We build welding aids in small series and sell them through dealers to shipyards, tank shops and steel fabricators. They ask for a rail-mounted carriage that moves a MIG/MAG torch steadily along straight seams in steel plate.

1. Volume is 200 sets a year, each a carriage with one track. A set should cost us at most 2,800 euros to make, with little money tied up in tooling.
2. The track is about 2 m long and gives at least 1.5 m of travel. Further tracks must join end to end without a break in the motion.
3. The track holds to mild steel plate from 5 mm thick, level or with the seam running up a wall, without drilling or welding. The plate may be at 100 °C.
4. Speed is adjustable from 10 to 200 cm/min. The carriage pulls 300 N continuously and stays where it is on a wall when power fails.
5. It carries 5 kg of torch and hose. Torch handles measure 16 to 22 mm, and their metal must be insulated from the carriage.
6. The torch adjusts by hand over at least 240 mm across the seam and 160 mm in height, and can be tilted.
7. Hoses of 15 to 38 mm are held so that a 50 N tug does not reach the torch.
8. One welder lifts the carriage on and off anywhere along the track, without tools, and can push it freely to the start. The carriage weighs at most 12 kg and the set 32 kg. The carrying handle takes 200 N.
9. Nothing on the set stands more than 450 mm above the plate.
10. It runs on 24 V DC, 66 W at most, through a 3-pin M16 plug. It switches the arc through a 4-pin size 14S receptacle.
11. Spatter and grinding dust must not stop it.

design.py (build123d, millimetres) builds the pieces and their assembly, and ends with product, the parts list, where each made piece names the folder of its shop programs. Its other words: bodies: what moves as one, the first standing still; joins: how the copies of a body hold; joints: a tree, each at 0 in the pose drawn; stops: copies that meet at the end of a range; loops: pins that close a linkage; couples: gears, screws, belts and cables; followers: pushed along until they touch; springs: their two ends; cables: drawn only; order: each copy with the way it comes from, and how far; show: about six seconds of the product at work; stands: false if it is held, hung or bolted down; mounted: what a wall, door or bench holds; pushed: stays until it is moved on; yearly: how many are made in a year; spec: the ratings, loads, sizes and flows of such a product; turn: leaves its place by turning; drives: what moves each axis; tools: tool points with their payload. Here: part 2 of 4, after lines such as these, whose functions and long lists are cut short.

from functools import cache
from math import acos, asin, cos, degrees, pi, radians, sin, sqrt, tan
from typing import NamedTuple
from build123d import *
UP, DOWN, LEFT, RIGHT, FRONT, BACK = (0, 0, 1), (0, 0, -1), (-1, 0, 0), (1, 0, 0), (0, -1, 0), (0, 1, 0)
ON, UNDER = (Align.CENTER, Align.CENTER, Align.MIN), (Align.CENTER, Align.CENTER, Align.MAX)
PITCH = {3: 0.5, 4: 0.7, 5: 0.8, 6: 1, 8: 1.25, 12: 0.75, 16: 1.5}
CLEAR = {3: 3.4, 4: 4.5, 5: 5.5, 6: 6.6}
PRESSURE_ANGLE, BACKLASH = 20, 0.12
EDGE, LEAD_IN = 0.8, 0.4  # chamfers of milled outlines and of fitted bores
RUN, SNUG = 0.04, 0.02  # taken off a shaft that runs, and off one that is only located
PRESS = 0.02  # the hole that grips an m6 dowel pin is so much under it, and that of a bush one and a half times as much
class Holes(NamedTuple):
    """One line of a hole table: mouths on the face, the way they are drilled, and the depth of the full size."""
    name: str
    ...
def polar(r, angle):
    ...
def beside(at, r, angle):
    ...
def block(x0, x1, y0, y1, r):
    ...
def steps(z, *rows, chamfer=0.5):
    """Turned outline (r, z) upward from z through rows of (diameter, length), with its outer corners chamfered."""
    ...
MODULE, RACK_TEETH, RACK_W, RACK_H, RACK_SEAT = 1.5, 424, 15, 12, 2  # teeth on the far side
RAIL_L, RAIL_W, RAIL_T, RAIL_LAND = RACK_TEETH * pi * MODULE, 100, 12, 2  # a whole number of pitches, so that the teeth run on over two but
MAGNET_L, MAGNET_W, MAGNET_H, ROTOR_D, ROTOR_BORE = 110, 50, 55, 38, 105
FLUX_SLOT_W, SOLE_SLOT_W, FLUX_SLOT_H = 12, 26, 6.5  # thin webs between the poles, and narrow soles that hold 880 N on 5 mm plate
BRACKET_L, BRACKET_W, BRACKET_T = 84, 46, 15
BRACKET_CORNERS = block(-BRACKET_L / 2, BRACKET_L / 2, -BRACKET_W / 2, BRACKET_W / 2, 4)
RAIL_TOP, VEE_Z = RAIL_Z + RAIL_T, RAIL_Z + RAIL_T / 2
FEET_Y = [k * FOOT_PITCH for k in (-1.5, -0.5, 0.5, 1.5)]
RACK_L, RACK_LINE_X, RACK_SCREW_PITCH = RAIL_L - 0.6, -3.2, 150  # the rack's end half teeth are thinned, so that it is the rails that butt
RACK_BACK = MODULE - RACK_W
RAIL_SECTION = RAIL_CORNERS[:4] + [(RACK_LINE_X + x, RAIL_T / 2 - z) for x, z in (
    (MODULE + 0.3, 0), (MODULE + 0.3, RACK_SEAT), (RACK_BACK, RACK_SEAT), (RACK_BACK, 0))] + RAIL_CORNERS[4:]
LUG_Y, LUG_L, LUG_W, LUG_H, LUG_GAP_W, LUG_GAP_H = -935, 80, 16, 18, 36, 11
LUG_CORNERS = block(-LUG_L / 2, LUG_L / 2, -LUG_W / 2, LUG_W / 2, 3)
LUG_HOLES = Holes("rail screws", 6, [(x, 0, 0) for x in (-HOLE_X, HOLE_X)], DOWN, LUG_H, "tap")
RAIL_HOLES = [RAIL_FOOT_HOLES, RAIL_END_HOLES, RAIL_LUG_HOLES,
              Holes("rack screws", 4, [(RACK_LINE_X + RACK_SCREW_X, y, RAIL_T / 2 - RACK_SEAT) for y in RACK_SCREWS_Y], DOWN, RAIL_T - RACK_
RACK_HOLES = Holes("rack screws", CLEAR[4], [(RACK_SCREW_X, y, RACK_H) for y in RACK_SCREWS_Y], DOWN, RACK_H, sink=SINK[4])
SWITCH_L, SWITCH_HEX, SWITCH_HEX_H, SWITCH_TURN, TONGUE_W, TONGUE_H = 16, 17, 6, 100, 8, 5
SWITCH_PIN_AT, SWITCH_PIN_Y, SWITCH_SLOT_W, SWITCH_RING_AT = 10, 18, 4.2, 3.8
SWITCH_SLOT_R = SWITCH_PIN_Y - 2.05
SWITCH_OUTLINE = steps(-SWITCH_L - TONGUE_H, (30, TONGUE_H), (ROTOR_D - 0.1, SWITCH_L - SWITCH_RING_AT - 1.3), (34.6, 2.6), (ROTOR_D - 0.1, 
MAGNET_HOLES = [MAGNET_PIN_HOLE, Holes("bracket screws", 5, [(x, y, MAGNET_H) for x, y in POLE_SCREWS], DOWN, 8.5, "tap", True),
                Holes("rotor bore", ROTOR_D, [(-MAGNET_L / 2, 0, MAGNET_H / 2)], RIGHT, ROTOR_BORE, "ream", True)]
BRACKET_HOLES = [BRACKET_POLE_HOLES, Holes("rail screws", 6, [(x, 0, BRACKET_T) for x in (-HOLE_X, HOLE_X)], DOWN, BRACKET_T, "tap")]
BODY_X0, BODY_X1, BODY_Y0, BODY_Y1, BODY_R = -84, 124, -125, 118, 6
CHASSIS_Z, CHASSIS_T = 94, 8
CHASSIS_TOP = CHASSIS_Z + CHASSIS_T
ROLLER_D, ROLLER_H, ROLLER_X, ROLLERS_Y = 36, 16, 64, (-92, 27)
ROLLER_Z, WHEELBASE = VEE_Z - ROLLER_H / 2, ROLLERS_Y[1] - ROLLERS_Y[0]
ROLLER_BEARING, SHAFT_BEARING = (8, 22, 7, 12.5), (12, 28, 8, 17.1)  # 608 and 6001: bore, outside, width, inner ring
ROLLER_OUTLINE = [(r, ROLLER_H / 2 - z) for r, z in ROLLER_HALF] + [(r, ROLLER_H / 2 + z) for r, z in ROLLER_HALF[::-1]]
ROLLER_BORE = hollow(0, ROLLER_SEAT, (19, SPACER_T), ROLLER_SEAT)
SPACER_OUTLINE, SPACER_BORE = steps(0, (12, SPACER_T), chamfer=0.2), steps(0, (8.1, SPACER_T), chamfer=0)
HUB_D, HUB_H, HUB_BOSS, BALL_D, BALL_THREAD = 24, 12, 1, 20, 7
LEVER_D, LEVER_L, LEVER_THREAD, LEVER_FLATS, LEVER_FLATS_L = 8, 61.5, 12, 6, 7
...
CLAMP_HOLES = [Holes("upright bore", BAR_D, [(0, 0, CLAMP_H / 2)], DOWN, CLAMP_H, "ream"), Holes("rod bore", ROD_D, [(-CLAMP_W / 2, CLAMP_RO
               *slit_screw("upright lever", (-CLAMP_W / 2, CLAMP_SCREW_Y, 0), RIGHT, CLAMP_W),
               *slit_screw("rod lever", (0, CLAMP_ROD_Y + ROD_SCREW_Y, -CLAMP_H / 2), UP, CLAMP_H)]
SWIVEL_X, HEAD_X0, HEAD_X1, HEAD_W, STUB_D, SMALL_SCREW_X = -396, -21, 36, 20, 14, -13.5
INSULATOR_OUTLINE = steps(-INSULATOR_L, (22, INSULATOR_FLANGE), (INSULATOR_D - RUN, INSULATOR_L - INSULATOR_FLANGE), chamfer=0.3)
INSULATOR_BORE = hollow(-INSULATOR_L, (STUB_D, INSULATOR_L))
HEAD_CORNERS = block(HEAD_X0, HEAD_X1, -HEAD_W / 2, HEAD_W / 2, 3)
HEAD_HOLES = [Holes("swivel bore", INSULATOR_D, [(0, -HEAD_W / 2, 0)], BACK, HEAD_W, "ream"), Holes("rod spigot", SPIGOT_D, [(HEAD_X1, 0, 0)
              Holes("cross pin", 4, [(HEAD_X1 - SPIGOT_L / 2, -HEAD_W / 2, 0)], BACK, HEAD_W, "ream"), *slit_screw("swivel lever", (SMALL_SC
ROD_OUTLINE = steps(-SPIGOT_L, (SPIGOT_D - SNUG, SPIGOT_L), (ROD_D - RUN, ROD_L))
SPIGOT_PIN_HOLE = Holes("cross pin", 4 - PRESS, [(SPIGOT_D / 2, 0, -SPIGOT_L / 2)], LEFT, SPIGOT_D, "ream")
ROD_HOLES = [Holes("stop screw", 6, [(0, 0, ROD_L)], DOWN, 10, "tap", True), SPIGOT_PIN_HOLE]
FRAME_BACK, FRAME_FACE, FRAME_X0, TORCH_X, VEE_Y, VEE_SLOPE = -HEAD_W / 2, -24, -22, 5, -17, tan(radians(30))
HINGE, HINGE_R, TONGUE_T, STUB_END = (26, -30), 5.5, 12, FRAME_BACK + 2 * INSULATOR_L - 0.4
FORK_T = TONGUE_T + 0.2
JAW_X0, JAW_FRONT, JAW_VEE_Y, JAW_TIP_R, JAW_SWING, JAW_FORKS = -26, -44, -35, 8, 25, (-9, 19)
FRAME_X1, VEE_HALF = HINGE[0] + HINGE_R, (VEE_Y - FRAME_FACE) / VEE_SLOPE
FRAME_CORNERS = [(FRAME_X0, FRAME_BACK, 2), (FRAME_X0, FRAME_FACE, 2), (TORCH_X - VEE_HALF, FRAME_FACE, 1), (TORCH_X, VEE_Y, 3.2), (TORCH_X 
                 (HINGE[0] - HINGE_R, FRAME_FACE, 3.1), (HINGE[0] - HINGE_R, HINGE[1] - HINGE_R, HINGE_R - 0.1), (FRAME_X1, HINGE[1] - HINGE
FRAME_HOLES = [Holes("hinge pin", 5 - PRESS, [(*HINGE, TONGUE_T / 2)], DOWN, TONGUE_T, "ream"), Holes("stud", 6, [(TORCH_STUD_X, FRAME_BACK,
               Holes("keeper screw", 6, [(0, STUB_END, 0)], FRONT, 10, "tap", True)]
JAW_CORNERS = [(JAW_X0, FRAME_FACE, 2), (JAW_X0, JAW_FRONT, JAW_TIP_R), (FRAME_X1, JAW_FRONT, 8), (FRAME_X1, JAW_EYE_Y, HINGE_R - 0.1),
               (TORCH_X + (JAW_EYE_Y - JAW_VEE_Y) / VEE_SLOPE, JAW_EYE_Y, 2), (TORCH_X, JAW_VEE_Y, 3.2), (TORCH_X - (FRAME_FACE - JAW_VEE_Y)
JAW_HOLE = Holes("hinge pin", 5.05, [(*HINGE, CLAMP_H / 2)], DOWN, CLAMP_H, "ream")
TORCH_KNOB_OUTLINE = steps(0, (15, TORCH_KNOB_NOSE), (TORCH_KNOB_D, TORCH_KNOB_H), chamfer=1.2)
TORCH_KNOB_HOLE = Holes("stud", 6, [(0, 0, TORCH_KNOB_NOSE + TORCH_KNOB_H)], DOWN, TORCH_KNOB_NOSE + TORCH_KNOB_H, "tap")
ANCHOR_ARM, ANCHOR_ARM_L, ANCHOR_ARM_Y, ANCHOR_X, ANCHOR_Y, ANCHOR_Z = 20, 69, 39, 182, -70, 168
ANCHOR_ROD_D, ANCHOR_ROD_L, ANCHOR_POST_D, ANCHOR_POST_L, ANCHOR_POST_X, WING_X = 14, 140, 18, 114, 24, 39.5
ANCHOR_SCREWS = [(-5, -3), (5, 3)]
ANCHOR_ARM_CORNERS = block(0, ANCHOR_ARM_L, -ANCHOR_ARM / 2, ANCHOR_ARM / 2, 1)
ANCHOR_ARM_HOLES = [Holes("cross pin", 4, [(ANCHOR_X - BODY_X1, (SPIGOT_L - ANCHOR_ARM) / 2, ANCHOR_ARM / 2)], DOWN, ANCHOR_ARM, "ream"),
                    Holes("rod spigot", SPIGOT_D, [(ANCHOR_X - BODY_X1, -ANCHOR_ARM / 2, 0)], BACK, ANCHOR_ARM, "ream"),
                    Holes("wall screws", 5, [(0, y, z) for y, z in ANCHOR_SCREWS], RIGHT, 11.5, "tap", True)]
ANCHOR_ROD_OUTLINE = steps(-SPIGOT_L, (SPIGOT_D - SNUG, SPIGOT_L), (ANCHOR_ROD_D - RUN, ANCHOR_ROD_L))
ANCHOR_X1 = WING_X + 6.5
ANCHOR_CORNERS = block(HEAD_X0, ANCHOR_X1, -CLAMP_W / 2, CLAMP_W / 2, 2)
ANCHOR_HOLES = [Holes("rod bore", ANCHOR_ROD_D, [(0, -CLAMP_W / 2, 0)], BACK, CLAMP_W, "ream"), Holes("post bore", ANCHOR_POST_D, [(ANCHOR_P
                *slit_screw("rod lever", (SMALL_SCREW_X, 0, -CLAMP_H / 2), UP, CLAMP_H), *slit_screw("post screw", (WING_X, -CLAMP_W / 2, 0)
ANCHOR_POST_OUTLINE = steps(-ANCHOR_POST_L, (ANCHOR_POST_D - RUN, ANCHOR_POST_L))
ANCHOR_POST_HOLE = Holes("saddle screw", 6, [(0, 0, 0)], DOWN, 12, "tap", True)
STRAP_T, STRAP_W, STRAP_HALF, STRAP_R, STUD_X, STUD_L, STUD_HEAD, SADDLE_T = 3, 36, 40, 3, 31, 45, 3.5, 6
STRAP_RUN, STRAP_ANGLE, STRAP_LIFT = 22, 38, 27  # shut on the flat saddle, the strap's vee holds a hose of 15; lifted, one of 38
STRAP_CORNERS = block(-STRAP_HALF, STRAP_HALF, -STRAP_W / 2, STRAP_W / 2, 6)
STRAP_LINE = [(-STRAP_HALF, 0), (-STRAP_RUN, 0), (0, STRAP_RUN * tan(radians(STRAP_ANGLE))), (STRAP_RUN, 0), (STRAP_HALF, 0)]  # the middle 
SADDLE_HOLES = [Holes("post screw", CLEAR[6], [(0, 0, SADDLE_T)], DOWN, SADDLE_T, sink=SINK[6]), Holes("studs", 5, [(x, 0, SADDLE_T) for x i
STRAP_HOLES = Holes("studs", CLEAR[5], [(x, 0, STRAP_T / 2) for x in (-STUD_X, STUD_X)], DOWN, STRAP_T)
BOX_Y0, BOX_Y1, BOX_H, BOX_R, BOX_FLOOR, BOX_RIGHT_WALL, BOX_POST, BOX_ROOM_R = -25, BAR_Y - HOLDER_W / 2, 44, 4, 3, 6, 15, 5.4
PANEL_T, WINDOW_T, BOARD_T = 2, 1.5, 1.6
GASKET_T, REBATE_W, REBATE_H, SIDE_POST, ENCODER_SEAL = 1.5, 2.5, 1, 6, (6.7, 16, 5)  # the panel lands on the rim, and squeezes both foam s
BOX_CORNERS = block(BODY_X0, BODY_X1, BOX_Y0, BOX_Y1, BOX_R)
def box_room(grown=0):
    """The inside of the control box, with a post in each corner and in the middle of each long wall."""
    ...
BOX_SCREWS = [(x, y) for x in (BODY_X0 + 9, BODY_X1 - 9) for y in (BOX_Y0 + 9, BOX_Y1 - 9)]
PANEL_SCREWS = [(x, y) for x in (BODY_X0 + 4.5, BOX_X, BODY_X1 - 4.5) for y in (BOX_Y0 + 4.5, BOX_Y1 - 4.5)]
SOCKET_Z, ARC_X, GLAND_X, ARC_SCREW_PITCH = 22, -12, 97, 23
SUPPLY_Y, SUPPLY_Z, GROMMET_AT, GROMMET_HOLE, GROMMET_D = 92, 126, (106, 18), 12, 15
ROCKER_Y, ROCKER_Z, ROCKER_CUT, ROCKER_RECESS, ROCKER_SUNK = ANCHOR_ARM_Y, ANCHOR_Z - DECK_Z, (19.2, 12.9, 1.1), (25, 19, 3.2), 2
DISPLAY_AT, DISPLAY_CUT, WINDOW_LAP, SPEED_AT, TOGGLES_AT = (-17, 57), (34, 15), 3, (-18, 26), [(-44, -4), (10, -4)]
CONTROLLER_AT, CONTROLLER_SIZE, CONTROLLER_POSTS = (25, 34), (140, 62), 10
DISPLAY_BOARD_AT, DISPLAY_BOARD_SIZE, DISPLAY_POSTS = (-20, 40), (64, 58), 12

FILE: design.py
# the middles of the keyed plugs, from the middle of their board; the display board's hangs under it
PLUGS = {"supply": (62, 12), "switch": (50, 24), "motor": (52, -8), "arc": (-37, -24), "arc toggle": (-53, -24), "direction": (-20, -24), "display": (2, 12)}
DIGITS_AT, ENCODER_AT = ([a - b for a, b in zip(at, DISPLAY_BOARD_AT)] for at in (DISPLAY_AT, SPEED_AT))
ENCODER_H, LUG_HOLE, LUG_PITCH = 6.5, 2.6, 11.2  # the body and the two lugs of an EC11 encoder
DISPLAY_PLUG, POWER_PITCH, SIGNAL_PITCH = (24, -6), 3.96, 2.5


def board_screws(size, at=(0, 0)):
    return [(at[0] + i * (size[0] / 2 - 4.5), at[1] + j * (size[1] / 2 - 4.5)) for i in (-1, 1) for j in (-1, 1)]


BOX_ARC_SCREWS = Holes("arc socket screws", 3, [(ARC_X + i * ARC_SCREW_PITCH / 2, BOX_Y0, SOCKET_Z + j * ARC_SCREW_PITCH / 2) for i in (-1, 1) for j in (-1, 1)], BACK, WALL, "tap")
BOX_HOLES = [Holes("panel screws", 3, [(x, y, BOX_H) for x, y in PANEL_SCREWS], DOWN, 7.5, "tap", True),
             Holes("deck screws", 5, [(x, y, 0) for x, y in BOX_SCREWS], UP, 9.5, "tap", True),
             Holes("standoffs", 4.2, [(x, y, 0) for x, y in board_screws(CONTROLLER_SIZE, CONTROLLER_AT)], UP, BOX_FLOOR, "ream"),
             Holes("arc socket, shell size 14S", 19.5, [(ARC_X, BOX_Y0, SOCKET_Z)], BACK, WALL), BOX_ARC_SCREWS,
             Holes("gland M16 x 1.5", 16, [(GLAND_X, BOX_Y0, SOCKET_Z)], BACK, WALL + 1, "tap"),
             Holes("room for the grommet", GROMMET_D + 2, [(*GROMMET_AT, 0)], UP, BOX_FLOOR),
             Holes("anchor screws", CLEAR[5], [(BODY_X1, ANCHOR_ARM_Y + y, ANCHOR_Z - DECK_Z + z) for y, z in ANCHOR_SCREWS], LEFT, BOX_RIGHT_WALL)]
PANEL_SCREW_HOLES = Holes("panel screws", CLEAR[3], [(x, y, PANEL_T) for x, y in PANEL_SCREWS], DOWN, PANEL_T)
PANEL_HOLES = [PANEL_SCREW_HOLES, Holes("standoffs", 4.2, [(x, y, PANEL_T) for x, y in board_screws(DISPLAY_BOARD_SIZE, DISPLAY_BOARD_AT)], DOWN, PANEL_T),
               Holes("speed encoder", 7.2, [(*SPEED_AT, PANEL_T)], DOWN, PANEL_T), Holes("toggles", 12.2, [(x, y, PANEL_T) for x, y in TOGGLES_AT], DOWN, PANEL_T)]
CLIP_AT, CLIP_OFFSET, ELBOW_Y, ELBOW_Z, ELBOW_OUT, ELBOW_L, GLAND_L, CABLE_D = (65, -52), 9, -62, 118, 12, 30, 78, 6
NOTCH_W = 10
STOP_BUTTON_AT, STOP_BUTTON_D, STOP_BUTTON_L = (62, -98), 22, 20  # the length is that below the deck's face
EYE_X, EYE_Z, EYE_L = -38, 132, 13  # the fall arrester's eye bolt sits in the boss of the front handle post
DECK_BOX_HOLES = Holes("control box screws", CLEAR[5], [(x, y, HOUSING_H - WALL) for x, y in BOX_SCREWS], UP, WALL)
DECK_HOLDER_HOLES = Holes("crossbar holder screws", CLEAR[5], [(FEED_X + x, BAR_Y + y, HOUSING_H - WALL) for x, y in HOLDER_SCREWS], UP, WALL)
HOUSING_HANDLE_HOLES = Holes("handle screws", 5, [(BODY_X0, y, HANDLE_Z - CHASSIS_TOP + z) for y in HANDLE_Y for z in HANDLE_SCREWS_Z], RIGHT, 12, "tap", True)
HOUSING_HOLES = [Holes("chassis screws", 5, [(x, y, 0) for x, y in POSTS], UP, 9.5, "tap", True), DECK_BOX_HOLES, DECK_HOLDER_HOLES, HOUSING_HANDLE_HOLES,
                 Holes("shield screws", 4, [(BODY_X0, SHIELD_Y + x, SHIELD_Z + z - CHASSIS_TOP) for x, z, _ in SHIELD_HOLES.at], RIGHT, WALL, "tap"),
                 Holes("key screw", 4, [(*KEY_SCREW_AT, HOUSING_H)], DOWN, WALL, "tap"), Holes("cable clip screw", CLEAR[4], [(*CLIP_AT, HOUSING_H)], DOWN, WALL),
                 Holes("grommet", GROMMET_HOLE, [(*GROMMET_AT, HOUSING_H)], DOWN, WALL),
                 Holes("stop button", STOP_BUTTON_D + 0.3, [(*STOP_BUTTON_AT, HOUSING_H)], DOWN, WALL),
                 Holes("eye bolt", 8, [(EYE_X, BODY_Y0, EYE_Z - CHASSIS_TOP)], BACK, EYE_L + 1, "tap", True),
                 Holes("elbow gland and supply socket M16 x 1.5", 16, [(BODY_X1, y, z - CHASSIS_TOP) for y, z in ((ELBOW_Y, ELBOW_Z), (SUPPLY_Y, SUPPLY_Z))], LEFT, WALL, "tap")]


# ================================================================ features
def aim(at, way, x=None):
    """A place whose Z points along way."""
    return Plane(origin=at, z_dir=way, x_dir=x or (BACK if abs(way[0]) == 1 else RIGHT if not way[0] else UP)).location


def seats(holes, base=Location(), sunk=0):
    """Where the heads of the screws in these holes bear."""
    return [base * aim(at, tuple(-v for v in holes.way)) * Pos(0, 0, -holes.counterbore[1] - sunk) for at in holes.at]


def drill(*table):
    """Cuts the lines of a hole table out of the part that is being built."""
    for h in table:
        with Locations(*(aim(at, h.way) for at in h.at)):
            Cylinder(h.d / 2, h.depth, align=ON, mode=Mode.SUBTRACT)
            if h.kind == "tap" and h.blind:
                Cylinder(h.core / 2, h.depth + 3 * PITCH[h.d], align=ON, mode=Mode.SUBTRACT)
            if h.counterbore[0]:
                Cylinder(h.counterbore[0] / 2, h.counterbore[1], align=ON, mode=Mode.SUBTRACT)
            if mouth := h.sink or (h.d + 2 * LEAD_IN) * (h.kind in ("ream", "seat") and h.d > 7):
                Cone(mouth / 2, h.d / 2 - 0.1, (mouth - h.d) / 2 + 0.1, align=ON, mode=Mode.SUBTRACT)


def rounded(corners):
    """A sketch through corners (x, y, radius)."""
    with BuildSketch() as sketch:
        Polygon(*((x, y) for x, y, _ in corners), align=None)
        for x, y, r in corners:
            fillet(sketch.vertices().sort_by_distance((x, y, 0))[0], r)
    return sketch.sketch


def slab(corners, z0, z1, edge=EDGE, top_only=False):
    """Adds a block of this outline, with chamfered rims, to the part that is being built."""
    with BuildPart() as part:
        extrude(Plane.XY.offset(z0) * rounded(corners), z1 - z0, dir=UP)
        rims = part.edges().group_by(Axis.Z)
        if edge:
            chamfer(rims[-1] if top_only else rims[0] + rims[-1], edge)
    add(part.part)


def spin(outline, bore=None):
    """Adds the body that this turned outline and bore give to the part that is being built."""
    inside = bore[::-1] if bore else [(0, outline[-1][1]), (0, outline[0][1])]
    with BuildSketch(Plane.XZ) as sketch:
        Polygon(*dict.fromkeys([*outline, *inside]), align=None)
    revolve(sketch.sketch, Axis.Z)


def cut_box(x0, x1, y0, y1, z0, z1):
    with Locations((x0, y0, z0)):
        Box(x1 - x0, y1 - y0, z1 - z0, align=Align.MIN, mode=Mode.SUBTRACT)


def cut_teeth(module, teeth, z, face):
    """Cuts involute gaps into a turned blank; a tooth points along +X."""
    pitch_r = module * teeth / 2
    base_r, root_r, tip_r = pitch_r * cos(radians(PRESSURE_ANGLE)), pitch_r - 1.25 * module, pitch_r + module + 0.05

    def flank(r, side):
        roll = acos(min(base_r / r, 1))
        half_tooth = (pi * module / 2 - BACKLASH) / (2 * pitch_r) + tan(radians(PRESSURE_ANGLE)) - radians(PRESSURE_ANGLE) - tan(roll) + roll
        return polar(r, side * (180 / teeth - degrees(half_tooth)))

    low = max(base_r, root_r + 0.1)
    with BuildSketch() as gap:
        with BuildLine():
            for side in (1, -1):
                Line(flank(root_r, side), flank(low, side))
                ThreePointArc(flank(low, side), flank(pitch_r, side), flank(tip_r, side))
            ThreePointArc(flank(root_r, 1), (root_r, 0), flank(root_r, -1))
            Polyline(flank(tip_r, 1), (tip_r + module, 0), flank(tip_r, -1))
        make_face()
    with BuildSketch(Plane.XY.offset(z)) as gaps:
        with PolarLocations(0, teeth, 180 / teeth):
            add(gap.sketch)
    extrude(gaps.sketch, face, dir=UP, mode=Mode.SUBTRACT)


def rack_gap(module):
    """The corners of one gap of a rack, from its pitch line; the teeth point along +X."""
    half, slope = pi * module / 4, tan(radians(PRESSURE_ANGLE))
    return [(x, side * (half + x * slope)) for x, side in ((module, -1), (-1.25 * module, -1), (-1.25 * module, 1), (module, 1))]


def cut_slot(plane, length, width, depth):
    """Cuts a round-ended slot that lies along the plane's X, from the plane outward."""
    with BuildSketch(plane) as sketch:
        SlotOverall(length, width)
    extrude(sketch.sketch, depth, mode=Mode.SUBTRACT)


def cut_bar(cuts, groove_way):
    """Cuts the teeth and the key groove of a round bar."""
    gaps, middle, length = cuts
    with BuildSketch(Plane.XZ) as teeth:
        with Locations(*((BAR_LINE, z) for z in gaps)):
            Polygon(*rack_gap(FEED_MODULE), align=None)
    extrude(teeth.sketch, BAR_D / 2, both=True, mode=Mode.SUBTRACT)
    cut_slot(Plane(origin=Vector(groove_way) * (BAR_D / 2 - KEY_SEAT) + (0, 0, middle), z_dir=groove_way, x_dir=UP), length, KEY_W, KEY_SEAT)


def cut_keyway(width, to, z0, z1):
    cut_box(0, to, -width / 2, width / 2, z0, z1)


def cut_key_seat(key):
    """It grips its key, as a P9 seat does."""
    width, length, middle, floor, _ = key
    cut_slot(Plane(origin=(floor, 0, middle), x_dir=UP, z_dir=RIGHT), length, width - PRESS, width)


def turned(outline, bore=None, holes=()):
    with BuildPart() as part:
        spin(outline, bore)
        drill(*holes)
    return part.part


def coil(spring, length):
    """The room of an extension spring whose hooks go round the necks of two pins; fitted and free length run from hook to hook, on the wire's middle."""
    r = spring["outer"] / 2
    return turned([(r, 0), (r, length)], [(r - spring["wire"], 0), (r - spring["wire"], length)])


# ================================================================ made pieces: track
def make_rail():
    with BuildPart() as part:
        with BuildSketch(Plane.XZ):
            Polygon(*RAIL_SECTION, align=None)
        extrude(amount=RAIL_L / 2, both=True)
        drill(*RAIL_HOLES)
    return part.part


def make_rack():
    """Its origin is on the pitch line; it ends in half teeth, which make one tooth where two tracks are joined."""
    with BuildPart() as part:
        gaps = [(k + 0.5) * pi * MODULE - RAIL_L / 2 for k in range(RACK_TEETH)]
        with BuildSketch():
            Polygon((RACK_BACK, -RACK_L / 2), (MODULE, -RACK_L / 2), *((x, gap + y) for gap in gaps for x, y in rack_gap(MODULE)),
                    (MODULE, RACK_L / 2), (RACK_BACK, RACK_L / 2), align=None)
        extrude(amount=RACK_H)
        drill(RACK_HOLES)
    return part.part


def make_magnet_block():
    with BuildPart() as part:
        Box(MAGNET_L, MAGNET_W, MAGNET_H, align=ON)
        chamfer(part.edges().filter_by(Axis.X), EDGE)
        for z, width in ((0, SOLE_SLOT_W), (MAGNET_H - FLUX_SLOT_H, FLUX_SLOT_W)):
            cut_box(-MAGNET_L / 2, MAGNET_L / 2, -width / 2, width / 2, z, z + FLUX_SLOT_H)
        drill(*MAGNET_HOLES)
    return part.part


def make_magnet_switch():
    """Brass, so that it takes no flux; the hexagon takes a 17 mm spanner. Switched on, it stops 10 degrees past the poles' line, where the field keeps it."""
    with BuildPart() as part:
        spin(SWITCH_OUTLINE)
        with BuildSketch():
            Circle(SWITCH_HEX)
            RegularPolygon(SWITCH_HEX / 2, 6, major_radius=False, mode=Mode.SUBTRACT)
        extrude(amount=SWITCH_HEX_H, mode=Mode.SUBTRACT)
        for y in (TONGUE_W / 2, -ROTOR_D - TONGUE_W / 2):
            cut_box(-ROTOR_D, ROTOR_D, y, y + ROTOR_D, -SWITCH_L - TONGUE_H, -SWITCH_L)
        with BuildSketch(Plane.XY.offset(-SWITCH_PIN_AT - SWITCH_SLOT_W / 2)):
            Circle(ROTOR_D)
            add(rounded(switch_land()), mode=Mode.SUBTRACT)
        extrude(amount=SWITCH_SLOT_W, mode=Mode.SUBTRACT)
    return part.part


def switch_land():
    """What the stop slot leaves of the switch."""
    far = ROTOR_D / 2 + 5
    corner = SWITCH_SLOT_R * tan(radians(SWITCH_TURN / 2))
    return [(-far, -far, 1), (SWITCH_SLOT_R, -far, 1), (SWITCH_SLOT_R, corner, SWITCH_SLOT_R),
            (-far, corner + (far + SWITCH_SLOT_R) / tan(radians(SWITCH_TURN)), 1)]


def make_foot_bracket():
    with BuildPart() as part:
        slab(BRACKET_CORNERS, 0, BRACKET_T)
        drill(*BRACKET_HOLES)
    return part.part


def make_chain_lug():
    """A bridge under the rail; the safety chain's hook goes round its middle."""
    with BuildPart() as part:
        slab(LUG_CORNERS, -LUG_H, 0)
        cut_box(-LUG_GAP_W / 2, LUG_GAP_W / 2, -LUG_W, LUG_W, -LUG_GAP_H, LUG_H)
        drill(LUG_HOLES)
    return part.part


# ================================================================ made pieces: chassis and rollers
def well():
    """The opening in which the pinion and its shift arm move."""
    with BuildSketch() as sketch:
        with Locations((DRIVE_X, DRIVE_Y)):
            Circle(WELL_D / 2)
        add(arm_room())
    return sketch.sketch


def arm_room(start=ARM_ROOM_Y[0]):
    return rounded(block(ARM_X, ARM_X + ARM_ROOM_W, start, ARM_ROOM_Y[1], 3.2))


def make_chassis():
    with BuildPart() as part:
        slab(BODY_CORNERS, 0, CHASSIS_T)
        with Locations((MOTOR_X, MOTOR_Y, CHASSIS_T)):
            Cylinder(GEARBOX_FOOT_D / 2 + 0.05, MOTOR_SEAT, align=UNDER, mode=Mode.SUBTRACT)
        extrude(Plane.XY.offset(CHASSIS_T) * rounded(MOTOR_TROUGH), TROUGH_H, dir=DOWN, mode=Mode.SUBTRACT)
        extrude(well(), CHASSIS_T, dir=UP, mode=Mode.SUBTRACT)
        drill(*CHASSIS_HOLES, ACCESS_HOLE)
    return part.part


def make_roller():
    return turned(ROLLER_OUTLINE, ROLLER_BORE)


def make_roller_spacer():
    return turned(SPACER_OUTLINE, SPACER_BORE)


def make_roller_sleeve():
    return turned(SLEEVE_OUTLINE, SLEEVE_BORE)


def make_crank_bush():
    return turned(BUSH_OUTLINE, BUSH_BORE)


def crank_square(less=0):
    with BuildSketch() as sketch:
        Rectangle(CRANK_SQUARE - less, CRANK_SQUARE - less)
    return sketch.sketch


def make_crank_axle():
    """Its shank turns in the chassis and ends in a square for its arm; its journal carries a roller."""
    with BuildPart() as part:
        spin(CRANK_SHANK)
        with Locations((THROW, 0, 0)):
            add(turned(CRANK_JOURNAL))
        with Locations(Pos(THROW, 0, CRANK_END) * Rot(0, 0, CRANK_FLAT_ANGLE) * Pos(CRANK_FLAT + 1, 0, 0)):
            Box(2, 8, HUB_H - 2 * HUB_BOSS, align=ON, mode=Mode.SUBTRACT)
        with BuildSketch(Plane.XY.offset(CRANK_ARM_Z - CHASSIS_Z)):
            Circle(CRANK_SQUARE)
            add(crank_square(RUN), mode=Mode.SUBTRACT)
        extrude(amount=CRANK_ARM_T, mode=Mode.SUBTRACT)
        drill(*CRANK_HOLES)
    return part.part


def make_crank_arm():
    lean = degrees(acos((CRANK_ARM_HUB_R - CRANK_ARM_TIP_R) / CRANK_ARM_L))
    hub = [polar(CRANK_ARM_HUB_R, CRANK_ARM_ANGLE + angle) for angle in (lean, 180, -lean)]
    tip = [beside(polar(CRANK_ARM_L, CRANK_ARM_ANGLE), CRANK_ARM_TIP_R, CRANK_ARM_ANGLE + angle) for angle in (-lean, 0, lean)]
    with BuildPart() as part:
        with BuildSketch():
            with BuildLine():
                for arc, other in ((hub, tip), (tip, hub)):
                    ThreePointArc(*arc)
                    Line(arc[-1], other[0])
            make_face()
            add(crank_square(), mode=Mode.SUBTRACT)
        extrude(amount=CRANK_ARM_T, dir=UP)
        drill(*CRANK_ARM_HOLES[1:])
    return part.part


def make_spring_arm():
    """Its wide hole stands over a pin, which stops the roller when the carriage is off the rail or overloaded."""
    with BuildPart() as part:
        with BuildSketch():
            with Locations((SPRING_ARM_L / 2, 0)):
                SlotCenterToCenter(SPRING_ARM_L, SPRING_ARM_W)
            add(crank_square(), mode=Mode.SUBTRACT)
        extrude(amount=CRANK_ARM_T)
        drill(*SPRING_ARM_HOLES[1:])
    return part.part


def make_roller_spring():
    return coil(ROLLER_SPRING, ROLLER_SPRING_L)


def link_slot():
    """The arc along which the stop pin passes; its ends stop the rollers shut and open."""
    trim = degrees((LINK_SLOT_W - LINK_PIN_D) / 2 / CRANK_ARM_L)
    with BuildSketch() as sketch:
        with BuildLine(mode=Mode.PRIVATE):
            arc = CenterArc(LINK_PIN, CRANK_ARM_L, 180 + LINK_SHUT + trim, CRANK_SWING - 2 * trim)
        SlotArc(arc, LINK_SLOT_W)
    return sketch.sketch


def make_roller_link():
    """It lies under the crank arms, and the plunger's ball runs on its underside."""
    with BuildPart() as part:
        with BuildSketch():
            add(rounded(LINK_CORNERS))
            add(link_slot(), mode=Mode.SUBTRACT)
        extrude(amount=LINK_T, dir=UP)
        drill(*LINK_HOLES)
    return part.part


def make_lever_hub():
    return turned(HUB_OUTLINE, HUB_BORE, [HUB_HOLE])


def make_lever_rod():
    """Its tip is screwed against the flat of its shaft, with a 6 mm spanner."""
    with BuildPart() as part:
        spin(LEVER_OUTLINE)
        for y in (LEVER_FLATS / 2, -LEVER_FLATS / 2 - LEVER_D):
            cut_box(-LEVER_D, LEVER_D, y, y + LEVER_D, LEVER_L - LEVER_FLATS_L, LEVER_L)
    return part.part


def make_roller_guard():
    """It keeps fingers from a roller and carries its wiper; it stands 6 off the rail, so that the carriage can be shifted out of the vees."""
    with BuildPart() as part:
        slab(block(-GUARD_L / 2, GUARD_L / 2, -GUARD_W / 2, GUARD_W / 2, GUARD_R), -GUARD_H, 0, 0)
        drill(*GUARD_HOLES)
    return part.part


def make_wiper():
    """A brass blade that pushes spatter off the rail's upper flank before a roller meets it."""
    with BuildPart() as part:
        slab(WIPER_CORNERS, 0, WIPER_T, 0)
        drill(WIPER_HOLES)
    return part.part


# ================================================================ made pieces: drive
def make_drive_block():
    with BuildPart() as part:
        slab(BLOCK_CORNERS, 0, BLOCK_H, 0)
        cut_box(NOSE_X, BLOCK_X0, RELEASE_Y - NOSE_W, RELEASE_Y + NOSE_W, NOSE_H, BLOCK_H)
        with Locations((DRIVE_X, DRIVE_Y, 0)):
            Cylinder(TOWER_D / 2, TOWER_TOP - CHASSIS_TOP, align=ON)
        extrude(well(), WELL_H, dir=UP, mode=Mode.SUBTRACT)
        extrude(arm_room(), ARM_ROOM_H, dir=UP, mode=Mode.SUBTRACT)
        extrude(arm_room(TAIL_ROOM_Y), TAIL_ROOM_H, dir=UP, mode=Mode.SUBTRACT)
        for x, length in BLOCK_SLOTS:
            cut_slot(Plane(origin=(x, RELEASE_Y, RELEASE_Z - CHASSIS_TOP), x_dir=BACK, z_dir=UP), length, STOP_SLOT_W, NOSE_H)
        drill(*BLOCK_HOLES)
    return part.part


def make_drive_shaft():
    with BuildPart() as part:
        spin(SHAFT_OUTLINE)
        cut_key_seat(PINION_KEY)
        cut_key_seat(WHEEL_KEY)
    return part.part


def make_inner_ring():
    return turned(INNER_RING_OUTLINE, INNER_RING_BORE)


def make_outer_ring():
    return turned(OUTER_RING_OUTLINE, OUTER_RING_BORE)

def make_pinion():
    """Its teeth are pointed below, to find the rack's gaps."""
    with BuildPart(mode=Mode.PRIVATE) as vee:
        run = POINT_TO - POINT_FROM
        with BuildSketch(Plane.YZ.offset(POINT_FROM)):
            Polygon((0, 0), *((side * run / 2, -run / 2 * sqrt(1 - POINT_SLOPE ** 2)) for side in (-1, 1)), align=None)
        extrude(amount=run, dir=(1, 0, POINT_SLOPE))
    with BuildPart() as part:
        spin(PINION_OUTLINE, PINION_BORE)
        cut_teeth(MODULE, PINION_TEETH, 0, PINION_FACE)
        for k in range(PINION_TEETH):
            add(vee.part, rotation=(0, 0, (k + 0.5) * 360 / PINION_TEETH), mode=Mode.SUBTRACT)
        cut_keyway(SLIDING_KEYWAY, PINION_KEY[4], 0, PINION_H)
    return part.part


def make_drive_wheel():
    with BuildPart() as part:
        spin(WHEEL_OUTLINE, WHEEL_BORE)
        cut_teeth(MODULE, WHEEL_TEETH, 0, WHEEL_FACE)
        cut_keyway(WHEEL_KEY[0], WHEEL_KEY[4], 0, WHEEL_FACE)
    return part.part


def make_motor_gear():
    with BuildPart() as part:
        spin(MOTOR_GEAR_OUTLINE, WHEEL_BORE)
        cut_teeth(MODULE, MOTOR_TEETH, 0, WHEEL_FACE)
        cut_keyway(MOTOR_KEY[0], MOTOR_KEY[4], 0, WHEEL_FACE)
    return part.part


def make_release_shaft():
    with BuildPart() as part:
        spin(RELEASE_OUTLINE)
        cut_box(CRANK_FLAT, 8, -8, 8, RELEASE_END, RELEASE_END + RELEASE_FLAT_L)
        drill(*RELEASE_HOLES)
    return part.part


def make_shift_arm():
    """Its tip lifts the pinion, and its tail has the two detent holes."""
    with BuildPart() as part:
        slab(ARM_CORNERS, 0, ARM_T, 0)
        drill(*ARM_HOLES)
    return part.part


def make_release_spring():
    return coil(RELEASE_SPRING, RETURN_SPAN[1] - RETURN_SPAN[0])


def make_release_hub():
    """It is locked on its shaft by the tip of its lever."""
    return turned(RELEASE_HUB_OUTLINE, RELEASE_HUB_BORE, [RELEASE_HUB_HOLE])


# ================================================================ made pieces: housing and control box
def make_housing():
    with BuildPart() as part:
        slab(BODY_CORNERS, 0, HOUSING_H, DECK_EDGE, top_only=True)
        extrude(rounded(HOUSING_ROOM), BOSS_Z, dir=UP, mode=Mode.SUBTRACT)
        extrude(Plane.XY.offset(BOSS_Z) * rounded(UPPER_ROOM), HOUSING_H - WALL - BOSS_Z, dir=UP, mode=Mode.SUBTRACT)
        extrude(Plane.XY.offset(HOUSING_H - WALL) * rounded(MOTOR_RELIEF), RELIEF_H, dir=UP, mode=Mode.SUBTRACT)
        cut_slot(Plane(origin=(BODY_X0, RELEASE_Y, 0), x_dir=UP, z_dir=RIGHT), 2 * (RELEASE_Z - CHASSIS_TOP) + NOTCH_W, NOTCH_W, WALL)
        drill(*HOUSING_HOLES)
    return part.part


def make_spatter_shield():
    """It hangs between the torch and the rail's near edge."""
    with BuildPart() as part:
        slab(SHIELD_CORNERS, 0, SHIELD_T, 0)
        drill(SHIELD_HOLES)
    return part.part


def make_handle_post():
    with BuildPart() as part:
        slab(HANDLE_CORNERS, -HANDLE_POST_T / 2, HANDLE_POST_T / 2)
        drill(*HANDLE_POST_HOLES)
    return part.part


def make_handle_bar():
    return turned(HANDLE_OUTLINE, holes=HANDLE_HOLES)


def make_control_box():
    with BuildPart() as part:
        slab(BOX_CORNERS, 0, BOX_H, 0)
        extrude(Plane.XY.offset(BOX_FLOOR) * box_room(), BOX_H, dir=UP, mode=Mode.SUBTRACT)
        extrude(Plane.XY.offset(BOX_H) * box_room(REBATE_W), REBATE_H, dir=DOWN, mode=Mode.SUBTRACT)
        for size, depth in ((ROCKER_RECESS, ROCKER_SUNK), (ROCKER_CUT, WALL)):
            with BuildSketch(Plane.YZ.offset(BODY_X0)):
                with Locations((ROCKER_Y, ROCKER_Z)):
                    RectangleRounded(*size)
            extrude(amount=depth, mode=Mode.SUBTRACT)
        drill(*BOX_HOLES)
    return part.part


def make_panel():
    with BuildPart() as part:
        with BuildSketch():
            add(rounded(BOX_CORNERS))
            with Locations(DISPLAY_AT):
                RectangleRounded(*DISPLAY_CUT, 1, mode=Mode.SUBTRACT)
        extrude(amount=PANEL_T)
        drill(*PANEL_HOLES)
    return part.part


def make_gasket():
    """Closed-cell foam; it runs inside the panel's screws."""
    with BuildPart() as part:
        with BuildSketch():
            add(box_room(REBATE_W - 0.1))
            add(box_room(), mode=Mode.SUBTRACT)
        extrude(amount=GASKET_T, dir=UP)
    return part.part


def make_encoder_seal():
    bore, outside, thick = ENCODER_SEAL
    with BuildPart() as part:
        with BuildSketch():
            Circle(outside / 2)
            Circle(bore / 2, mode=Mode.SUBTRACT)
        extrude(amount=thick)
    return part.part


def make_window():
    with BuildPart() as part:
        with BuildSketch():
            RectangleRounded(DISPLAY_CUT[0] + 2 * WINDOW_LAP, DISPLAY_CUT[1] + 2 * WINDOW_LAP, 2)
        extrude(amount=WINDOW_T)
    return part.part


def bare_board(size, lugs=()):
    with BuildPart() as part:
        with BuildSketch():
            RectangleRounded(*size, 2)
            with Locations(*board_screws(size)):
                Circle(1.6, mode=Mode.SUBTRACT)
            for lug in lugs:
                with Locations(lug):
                    Circle(LUG_HOLE / 2, mode=Mode.SUBTRACT)
        extrude(amount=BOARD_T)
    return part.part


def make_controller_board():
    return bare_board(CONTROLLER_SIZE)


def make_display_board():
    return bare_board(DISPLAY_BOARD_SIZE, [(ENCODER_AT[0], ENCODER_AT[1] + s * LUG_PITCH / 2) for s in (-1, 1)])


# ================================================================ made pieces: crossbar and upright
def make_crossbar_holder():
    with BuildPart() as part:
        slab(HOLDER_CORNERS, HOLDER_LOW, BAR_COVER)
        cut_slot(Plane.XY.offset(HOLDER_LOW).shift_origin((KEY_X, 0, HOLDER_LOW)), KEY_L, KEY_W, -HOLDER_LOW)
        drill(*HOLDER_HOLES)
    return part.part


def make_crossbar():
    with BuildPart() as part:
        spin(CROSSBAR_OUTLINE)
        cut_bar(CROSSBAR_CUTS, FRONT)
        cut_box(-BAR_D, BAR_D, CROSSBAR_FLAT, BAR_D, CROSSBAR_FLAT_AT - CROSSBAR_FLAT_W / 2, CROSSBAR_FLAT_AT + CROSSBAR_FLAT_W / 2)
        drill(CROSSBAR_HOLE)
    return part.part


def make_upright():
    with BuildPart() as part:
        spin(UPRIGHT_OUTLINE)
        cut_bar(UPRIGHT_CUTS, BACK)
    return part.part


def make_upright_holder():
    with BuildPart() as part:
        slab(CARRIER_CORNERS, CARRIER_LOW, BAR_COVER)
        cut_box(-KEY_W / 2, KEY_W / 2, 0, KEYWAY_TO, CARRIER_LOW, BAR_COVER)
        drill(*CARRIER_HOLES)
    return part.part


def make_feed_pinion():
    with BuildPart() as part:
        spin(FEED_OUTLINE)
        cut_teeth(FEED_MODULE, FEED_TEETH, -FEED_FACE / 2, FEED_FACE)
        cut_box(FEED_FLAT, 10, -10, 10, FEED_END - FEED_FLAT_L, FEED_END)
    return part.part


def make_feed_bush():
    return turned(FEED_BUSH_OUTLINE, FEED_BUSH_BORE)


def key_outline():
    with BuildSketch() as sketch:
        SlotOverall(KEY_L - RUN, KEY_W - RUN)
    return sketch.sketch


def make_guide_key():
    with BuildPart() as part:
        extrude(key_outline(), 2 * KEY_SEAT)
        drill(KEY_HOLE)
    return part.part


# ================================================================ made pieces: torch holder and anchor
def make_clamp_block():
    with BuildPart() as part:
        slab(CLAMP_CORNERS, -CLAMP_H / 2, CLAMP_H / 2)
        drill(*CLAMP_HOLES)
        cut_box(-SLIT / 2, SLIT / 2, CLAMP_Y0, 0, -CLAMP_H, CLAMP_H)
        cut_box(-CLAMP_W, CLAMP_W, CLAMP_ROD_Y, CLAMP_Y1, -SLIT / 2, SLIT / 2)
    return part.part


def make_torch_rod():
    return turned(ROD_OUTLINE, holes=ROD_HOLES)


def make_swivel_head():
    with BuildPart() as part:
        slab(HEAD_CORNERS, -CLAMP_H / 2, CLAMP_H / 2)
        drill(*HEAD_HOLES)
        cut_box(HEAD_X0, 0, -HEAD_W, HEAD_W, -SLIT / 2, SLIT / 2)
    return part.part


def make_insulating_bush():
    """The swivel head's slit clamp squeezes it onto the frame's stub."""
    return turned(INSULATOR_OUTLINE, INSULATOR_BORE)


def make_torch_frame():
    """Its vee and that of the swinging jaw take torch handles of 16 to 22."""
    with BuildPart() as part:
        slab(FRAME_CORNERS, -CLAMP_H / 2, CLAMP_H / 2, 0)
        for z in (TONGUE_T / 2, -TONGUE_T / 2 - CLAMP_H):
            cut_box(FRAME_X0, FRAME_X1, JAW_FRONT, FRAME_FACE, z, z + CLAMP_H)
        with Locations(aim((0, FRAME_BACK, 0), BACK)):
            Cylinder((STUB_D - RUN) / 2, STUB_END - FRAME_BACK, align=ON)
        chamfer(part.edges().group_by(Axis.Y)[-1], LEAD_IN)
        drill(*FRAME_HOLES)
    return part.part


def make_torch_jaw():
    """Forked for the stud at its tip, and for the frame's tongue at its hinge."""
    with BuildPart() as part:
        slab(JAW_CORNERS, -CLAMP_H / 2, CLAMP_H / 2)
        cut_box(JAW_X0, JAW_FORKS[0], JAW_FRONT, FRAME_FACE, -CLEAR[6] / 2, CLEAR[6] / 2)
        cut_box(JAW_FORKS[1], FRAME_X1, JAW_FRONT, FRAME_FACE, -FORK_T / 2, FORK_T / 2)
        drill(JAW_HOLE)
    return part.part


def make_torch_knob():
    """A knurled nut."""
    return turned(TORCH_KNOB_OUTLINE, holes=[TORCH_KNOB_HOLE])


def make_anchor_arm():
    with BuildPart() as part:
        slab(ANCHOR_ARM_CORNERS, -ANCHOR_ARM / 2, ANCHOR_ARM / 2)
        drill(*ANCHOR_ARM_HOLES)
    return part.part


def make_anchor_rod():
    return turned(ANCHOR_ROD_OUTLINE, holes=[SPIGOT_PIN_HOLE])


def make_anchor_block():
    with BuildPart() as part:
        slab(ANCHOR_CORNERS, -CLAMP_H / 2, CLAMP_H / 2)
        drill(*ANCHOR_HOLES)
        cut_box(HEAD_X0, 0, -CLAMP_W, CLAMP_W, -SLIT / 2, SLIT / 2)
        cut_box(ANCHOR_POST_X, ANCHOR_X1, -SLIT / 2, SLIT / 2, -CLAMP_H, CLAMP_H)
    return part.part


def make_anchor_post():
    return turned(ANCHOR_POST_OUTLINE, holes=[ANCHOR_POST_HOLE])


def make_hose_saddle():
    with BuildPart() as part:
        slab(STRAP_CORNERS, 0, SADDLE_T, 0)
        drill(*SADDLE_HOLES)
    return part.part


def make_hose_strap():
    with BuildPart() as part:
        with BuildSketch(Plane.XZ):
            with BuildLine():
                FilletPolyline(*STRAP_LINE, radius=STRAP_R + STRAP_T / 2)
            trace(line_width=STRAP_T)
        extrude(amount=STRAP_W / 2, both=True)
        extrude(rounded(STRAP_CORNERS), STRAP_RUN, both=True, mode=Mode.INTERSECT)
        drill(STRAP_HOLES)
    return part.part


# ================================================================ bought pieces
def rod(d, z0, z1, mode=Mode.ADD):
    with Locations((0, 0, z0)):
        Cylinder(d / 2, z1 - z0, align=ON, mode=mode)


def hexagon(flats, z0, z1, mode=Mode.ADD):
    with BuildSketch(Plane.XY.offset(z0)) as sketch:
        RegularPolygon(flats / 2, 6, major_radius=False)
    extrude(sketch.sketch, z1 - z0, mode=mode)


@cache
def screw(kind, d, length):
    """ISO 4762 cap, ISO 7380 button, ISO 10642 countersunk or ISO 4026 set screw."""
    r, shank = d / 2, [(d / 2 - 0.1 * d, -length), (d / 2, 0.1 * d - length)]
    cap_r, button_r = {3: 2.75, 4: 3.5, 5: 4.25, 6: 5}[d], {3: 2.85, 4: 3.8, 5: 4.75, 6: 5.25}[d]
    head, key = {"cap": ([(r, 0), (cap_r, 0), (cap_r, 0.9 * d), (cap_r - 0.1 * d, d)], 0.8 * d),
                 "button": ([(r, 0), (button_r, 0), (button_r, 0.1 * d), (0.8 * button_r, 0.36 * d), (0.48 * button_r, 0.55 * d)], 0.62 * d),
                 "sunk": ([(r, -0.62 * d), (1.12 * d, 0)], 0.62 * d), "set": ([(r, 0)], 0.5 * d)}[kind]
    with BuildPart() as part:
        spin(shank + head)
        hexagon(key, head[-1][1] - 0.45 * d, head[-1][1], Mode.SUBTRACT)
    return part.part


@cache
def ring(bore, outside, thick):
    return turned([(outside / 2, 0), (outside / 2, thick)], [(bore / 2, 0), (bore / 2, thick)])


@cache
def dowel(d, length):
    return turned(steps(0, (d, length), chamfer=0.1 * d))


def neck_pin(d, length):
    """DIN 1469 grooved pin; the neck for a spring's hook is half a diameter under its top."""
    return turned(steps(0, (d, length - d / 2 - 1.1), (PIN_NECK * d, 2.2), (d, d / 2 - 1.1), chamfer=0.25))


def plunger_body():
    """Its origin is the face from which the ball stands out."""
    with BuildPart() as part:
        spin(steps(-PLUNGER_L, (PLUNGER_D, PLUNGER_L), chamfer=0.8))
        rod(PLUNGER_BALL + 0.1, -PLUNGER_BALL - 0.2, 0, Mode.SUBTRACT)
        hexagon(4, -PLUNGER_L, 3 - PLUNGER_L, Mode.SUBTRACT)
    return part.part


def plunger_ball():
    with BuildPart() as part:
        Sphere(PLUNGER_BALL / 2)
    return part.part


@cache
def nut(d, flats, high, collar=0):
    with BuildPart() as part:
        hexagon(flats, 0, high)
        if collar:
            rod(flats - 1.5, high, high + collar)
        rod(d, 0, high + collar, Mode.SUBTRACT)
    return part.part


def hexagon_bolt(d, flats, high, length):
    with BuildPart() as part:
        hexagon(flats, 0, high)
        rod(d, -length, 0)
    return part.part


def clip(groove, outside, thick, gap):
    """A retaining ring that is open toward +X."""
    with BuildPart() as part:
        add(ring(groove, outside, thick))
        cut_box(0, outside, -gap / 2, gap / 2, 0, thick)
    return part.part


def inner_race(size):
    return ring(size[0], size[3], size[2])


def outer_race(size):
    return ring(size[3] + 0.1, size[1], size[2])


def parallel_key(key):
    with BuildPart() as part:
        with BuildSketch(Plane(origin=(key[3], 0, key[2]), x_dir=UP, z_dir=RIGHT)):
            SlotOverall(key[1], key[0])
        extrude(amount=key[0])
    return part.part


def o_ring(bore, cord):
    with BuildPart() as part:
        Torus((bore + cord) / 2, cord / 2)
    return part.part


def rotor_magnet():
    with BuildPart() as part:
        spin(steps(0.5 - ROTOR_BORE, (ROTOR_D - 0.3, ROTOR_BORE - SWITCH_L - 0.5)))
        cut_box(-ROTOR_D, ROTOR_D, -TONGUE_W / 2 - 0.05, TONGUE_W / 2 + 0.05, -SWITCH_L - TONGUE_H - 0.3, -SWITCH_L)
    return part.part


def ball_knob():
    """DIN 319, with its mouth at z = 0."""
    with BuildPart() as part:
        with Locations((0, 0, 0.4 * BALL_D)):
            Sphere(BALL_D / 2)
        rod(BALL_D, -BALL_D, 0, Mode.SUBTRACT)
        rod(5, 0, 11, Mode.SUBTRACT)
    return part.part


def star_knob():
    """Seven lobes, a 10 mm bore and a set screw toward +X."""
    with BuildPart() as part:
        with BuildSketch(Plane.XY.offset(KNOB_H - 13)) as lobes:
            Circle(KNOB_D / 2)
            with PolarLocations(KNOB_D / 2 + 7, 7):
                Circle(10.5, mode=Mode.SUBTRACT)
            fillet(lobes.vertices(), 3)
        extrude(amount=13)
        fillet(part.edges().group_by(Axis.Z)[-1], 2.5)
        spin([(9.5, 0), (9.5, 12), (12, 16), (20, KNOB_H - 13)])
        rod(10, 0, FEED_END - KNOB_Z + 1, Mode.SUBTRACT)
        drill(Holes("set screw", 4, [(9.5, 0, 7)], LEFT, 6))
    return part.part


@cache
def clamp_lever(stud, high=19, reach=40, rise=3.5):
    """An adjustable hand lever with an M6 stud; its handle points along +X."""
    with BuildPart() as part:
        spin([(2.5, -stud), (3, 0.5 - stud), (3, 0), (5, 0), (5, 4), (6.3, 4), (6.3, high - 2), (4.5, high)])
        for x, z, wide, thick in ((0, 0, 9.5, 8), (reach / 2, rise / 2, 7.5, 6), (reach, rise, 8.5, 5.5)):
            with BuildSketch(Plane.YZ.offset(x)):
                with Locations((0, high - 6.5 + z)):
                    RectangleRounded(wide, thick, 2)
        loft()
    return part.part


def wing_screw():
    with BuildPart() as part:
        spin([(3, -25), (3, 0), (6.5, 0), (5, 10)])
        with BuildSketch(Plane.XZ):
            add(rounded([(-5, 2, 0.5), (5, 2, 0.5), (16, 9, 4), (14, 18, 4), (0, 9, 3), (-14, 18, 4), (-16, 9, 4)]))
        extrude(amount=1.5, both=True)
    return part.part


def gearmotor_case():
    """Its origin is under its foot, on the output's axis; the motor lies along +X."""
    with BuildPart() as part:
        spin(steps(0, (GEARBOX_FOOT_D, GEARBOX_FOOT_H), (GEARBOX_D, GEARBOX_H - GEARBOX_FOOT_H), chamfer=0.8))
        with Locations(aim((GEARBOX_D / 2, -WORM_OFFSET, MOTOR_AXIS_Z), RIGHT)):
            add(turned(steps(-46, (22, 46), (MOTOR_D, MOTOR_L), (ENCODER_D, ENCODER_L), chamfer=1)))
        with Locations((MOTOR_PLUG[0], MOTOR_PLUG[1] + 6, MOTOR_PLUG[2])):
            Box(24, 12, 10)
        rod(12, 10, GEARBOX_H, Mode.SUBTRACT)
        drill(Holes("feet", 4, [(x, y, 0) for x, y in MOTOR_SCREWS], UP, 8))
    return part.part

def gearmotor_output():
    with BuildPart() as part:
        spin(steps(10, (12 - SNUG, GEARBOX_H + 0.3 - 10), (16, WHEEL_Z - MOTOR_Z - GEARBOX_H - 0.3), (12 - SNUG, WHEEL_FACE), (11.5, 1.1), (12 - SNUG, 1.4), chamfer=0.4))
        cut_key_seat(MOTOR_KEY)
    return part.part


def spiral_gland():
    with BuildPart() as part:
        rod(16, -8, 0)
        hexagon(20, 0, 5)
        turns = [(7.8 - 0.33 * k, 22 + 7 * k) for k in range(8)]
        spin([(8, 5), (8, 7), (10.5, 7), (10.5, 18), *(p for r, z in turns for p in ((r - 1.8, z), (r - 1.8, z + 2.5), (r, z + 3), (r, z + 6.5))), (4.5, GLAND_L)])
        rod(CABLE_D + 0.5, -8, GLAND_L, Mode.SUBTRACT)
    return part.part


def elbow_gland():
    """Its thread points to -Z and its mouth along +X."""
    with BuildPart() as part:
        rod(16, -8, 0)
        rod(19, 0, ELBOW_OUT)
        with Locations((0, 0, ELBOW_OUT)):
            Sphere(9.4)
        with Locations(aim((0, 0, ELBOW_OUT), RIGHT)):
            add(turned(steps(0, (17, 16), (20, ELBOW_L - 16), chamfer=1.5)))
            Cylinder(CABLE_D / 2 + 2, ELBOW_L, align=ON, mode=Mode.SUBTRACT)
        rod(12, -8, ELBOW_OUT + 4, Mode.SUBTRACT)
    return part.part


def cable_clip():
    with BuildPart() as part:
        with BuildSketch(Plane.XZ):
            with Locations((CLIP_OFFSET, -4.2)):
                Circle(4.2)
            with Locations((2, -1)):
                Rectangle(14, 2)
            with Locations((CLIP_OFFSET, -4.2)):
                Circle(CABLE_D / 2 + 0.2, mode=Mode.SUBTRACT)
        extrude(amount=5, both=True)
        rod(4.3, -2, 0, Mode.SUBTRACT)
    return part.part


def grommet():
    """Its origin is under the wall that it sits in."""
    return turned(steps(-2, (GROMMET_HOLE + 1.4, 2), (GROMMET_HOLE, WALL), (GROMMET_D, 2), chamfer=0.6), steps(-2, (8, WALL + 4), chamfer=0))


def arc_socket():
    """MIL-DTL-5015 box receptacle, shell 14S, with its cap screwed on."""
    with BuildPart() as part:
        with BuildSketch():
            RectangleRounded(30, 30, 3)
            with GridLocations(ARC_SCREW_PITCH, ARC_SCREW_PITCH, 2, 2):
                Circle(1.6, mode=Mode.SUBTRACT)
        extrude(amount=2)
        spin(steps(-11, (19, 13), (22, 4), (25, 14), (5, 2), chamfer=1))
    return part.part


def supply_socket():
    with BuildPart() as part:
        spin(steps(-15, (11, 6), (16, 9), (20, 2), (16, 7), chamfer=0.3))
        rod(12.5, 1, 9, Mode.SUBTRACT)
    return part.part


def stop_button():
    """Its origin is on the deck's face."""
    with BuildPart() as part:
        spin(steps(-STOP_BUTTON_L, (STOP_BUTTON_D, STOP_BUTTON_L), (29, 5), (24, 5), (32, 14), chamfer=1))
        with Locations((0, -3.5, -STOP_BUTTON_L), (0, 3.5, -STOP_BUTTON_L)):
            Box(4.8, 0.8, 4, align=UNDER)
    return part.part


def eye_bolt():
    """DIN 580, with its collar's seat at z = 0."""
    with BuildPart() as part:
        spin([(3.2, -EYE_L), (4, 0.8 - EYE_L), (4, 0), (10, 0), (10, 6)])
        with Locations(Pos(0, 0, 18.5) * Rot(90, 0, 0)):
            Torus(14, 4)
    return part.part


def rocker_switch():
    with BuildPart() as part:
        Box(21, 15, 2, align=ON)
        slab(block(-9.5, 9.5, -6.35, 6.35, 1), -11, 0, 0)
        with BuildSketch(Plane.XZ):
            Polygon((-8.3, 2), (8.3, 2), (8.3, 5), (0, 3.4), (-8.3, 3), align=None)
        extrude(amount=5, both=True)
        with Locations((-3.5, 0, -11), (3.5, 0, -11)):
            Box(0.8, 4.8, 6.1, align=UNDER)
    return part.part


def toggle_body():
    """Its origin is on the panel's face."""
    with BuildPart() as part:
        with Locations((0, 0, -PANEL_T)):
            Box(28, 15, 16, align=UNDER)
        with Locations(*((x, 0, -PANEL_T - 16) for x in (-9, 0, 9))):
            Box(0.8, 5, 6, align=UNDER)
        rod(12, -PANEL_T, 7)
        rod(7, 0, 7, Mode.SUBTRACT)
    return part.part


def toggle_lever():
    with BuildPart() as part:
        with Locations((0, 0, 4.5)):
            Sphere(3.45)
        spin([(1.7, 6), (2.8, 21), (1.8, 23)])
    return part.part


def toggle_nut():
    with BuildPart() as part:
        rod(21, 0, 1.5)
        hexagon(16, 1.5, 5)
        spin([(7.6, 5), (7, 7.5)])
        rod(12, 0, 7.5, Mode.SUBTRACT)
    return part.part


def encoder_body():
    with BuildPart() as part:
        Box(12, 12, ENCODER_H, align=ON)
        rod(7, ENCODER_H, 12)
        rod(6, 2, 12, Mode.SUBTRACT)
    return part.part


def encoder_shaft():
    with BuildPart() as part:
        rod(6 - RUN, 2, 24)
        cut_box(1.5, 3, -3, 3, 14, 24)
    return part.part


def speed_knob():
    with BuildPart() as part:
        spin([(11.5, 0), (11.5, 2.5), (10.5, 3), (10, 16), (9, 17)])
        with PolarLocations(10.8, 12):
            with Locations((0, 0, 4)):
                Cylinder(1.2, 14, align=ON, mode=Mode.SUBTRACT)
        with BuildSketch():
            Circle(3 - RUN / 2)
            with Locations((3.5, 0)):
                Rectangle(4, 6, mode=Mode.SUBTRACT)
        extrude(amount=10, mode=Mode.SUBTRACT)
    return part.part


# ================================================================ places
FEET = [Pos(0, y, 0) for y in FEET_Y]
SWITCHES = [foot * aim((-MAGNET_L / 2, 0, MAGNET_H / 2), LEFT, BACK) for foot in FEET]
RAIL, RACK = Pos(0, 0, VEE_Z), Pos(RACK_LINE_X, 0, RAIL_TOP - RACK_SEAT)
CHASSIS, HOUSING, BOX = Pos(0, 0, CHASSIS_Z), Pos(0, 0, CHASSIS_TOP), Pos(0, 0, DECK_Z)
CRANKS = [Pos(x, y, CHASSIS_Z) * Rot(0, 0, angle) for places, angle in ((NEAR_CRANKS, -CRANK_PAST), (FAR_CRANKS, 90)) for x, y in places]
ROLLERS = [Pos(x, y, ROLLER_Z) for x in (-ROLLER_X, ROLLER_X) for y in ROLLERS_Y]
CRANK_ARMS = [crank * Pos(0, 0, CRANK_ARM_Z - CHASSIS_Z) for crank in CRANKS[:2]]
SPRING_ARMS = [Pos(x, y, CRANK_ARM_Z) * Rot(0, 0, angle) for (x, y), angle in zip(FAR_CRANKS, SPRING_ARM_ANGLES)]
CRANK_PINS = [Pos(*beside(at, CRANK_ARM_L, LINK_SHUT), LINK_Z) for at in NEAR_CRANKS]
ROLLER_SPRINGS = [arm * aim((SPRING_ARM_L, -SPRING_HOOK, SPRING_Z - CRANK_ARM_Z), BACK) for arm in SPRING_ARMS]
RETURN_SPRING = aim((RETURN_X, RETURN_SPAN[0], RETURN_AT[1]), BACK)
PLUNGERS = [Pos(*LINK_DETENT_AT, LINK_Z - PLUNGER_GAP), aim((ARM_X + ARM_T + PLUNGER_GAP, *TAIL_DETENT_AT), LEFT)]
PLUNGER_BALLS = [plunger * Pos(0, 0, PLUNGER_GAP + DETENT_DEPTH - PLUNGER_BALL / 2) for plunger in PLUNGERS]
ROLLER_BEARINGS = [roller * Pos(0, 0, z) for roller in ROLLERS for z in (0, ROLLER_H - ROLLER_BEARING[2])]
GUARDS = [Pos(x, y, CHASSIS_Z) * Rot(0, 0, 0 if y < 0 else 180) for x, y in GUARDS_AT]  # +Y faces the roller
WIPERS = [guard * (aim((0, GUARD_W / 2 + WIPER_T, 0), FRONT) if x * y < 0 else aim((0, GUARD_W / 2, 0), BACK, LEFT)) for guard, (x, y) in zip(GUARDS, GUARDS_AT)]
LEVER_HUB = ROLLERS[0] * Rot(0, 0, CRANK_FLAT_ANGLE - CRANK_PAST)
RELEASE = aim((0, RELEASE_Y, RELEASE_Z), RIGHT)
ARM = RELEASE * Pos(0, 0, ARM_X) * Rot(0, 0, 180 + ARM_DOWN)
RELEASE_SHAFT = RELEASE * Rot(0, 0, RELEASE_LEVER)
RELEASE_HUB = RELEASE_SHAFT * Pos(0, 0, RELEASE_HUB_X)
LEVERS = [LEVER_HUB * aim((CRANK_FLAT, 0, HUB_HOLE.at[0][2]), RIGHT), RELEASE_HUB * aim((CRANK_FLAT, 0, -RELEASE_HUB_LEVER), RIGHT)]
# a pinion tooth stands in the nearest gap of the rack, and a tooth of the motor gear in a gap of the wheel
SHAFT_TURN = degrees((DRIVE_Y % (pi * MODULE) - pi * MODULE / 2) / PINION_R)
SHAFT = Pos(DRIVE_X, DRIVE_Y, 0) * Rot(0, 0, SHAFT_TURN)
MOTOR = Pos(MOTOR_X, MOTOR_Y, MOTOR_Z)
MOTOR_SHAFT = MOTOR * Rot(0, 0, MOTOR_ANGLE + 180 - 180 / MOTOR_TEETH + (MOTOR_ANGLE - SHAFT_TURN) * WHEEL_TEETH / MOTOR_TEETH)
MOTOR_GEAR = MOTOR_SHAFT * Pos(0, 0, WHEEL_Z - MOTOR_Z)
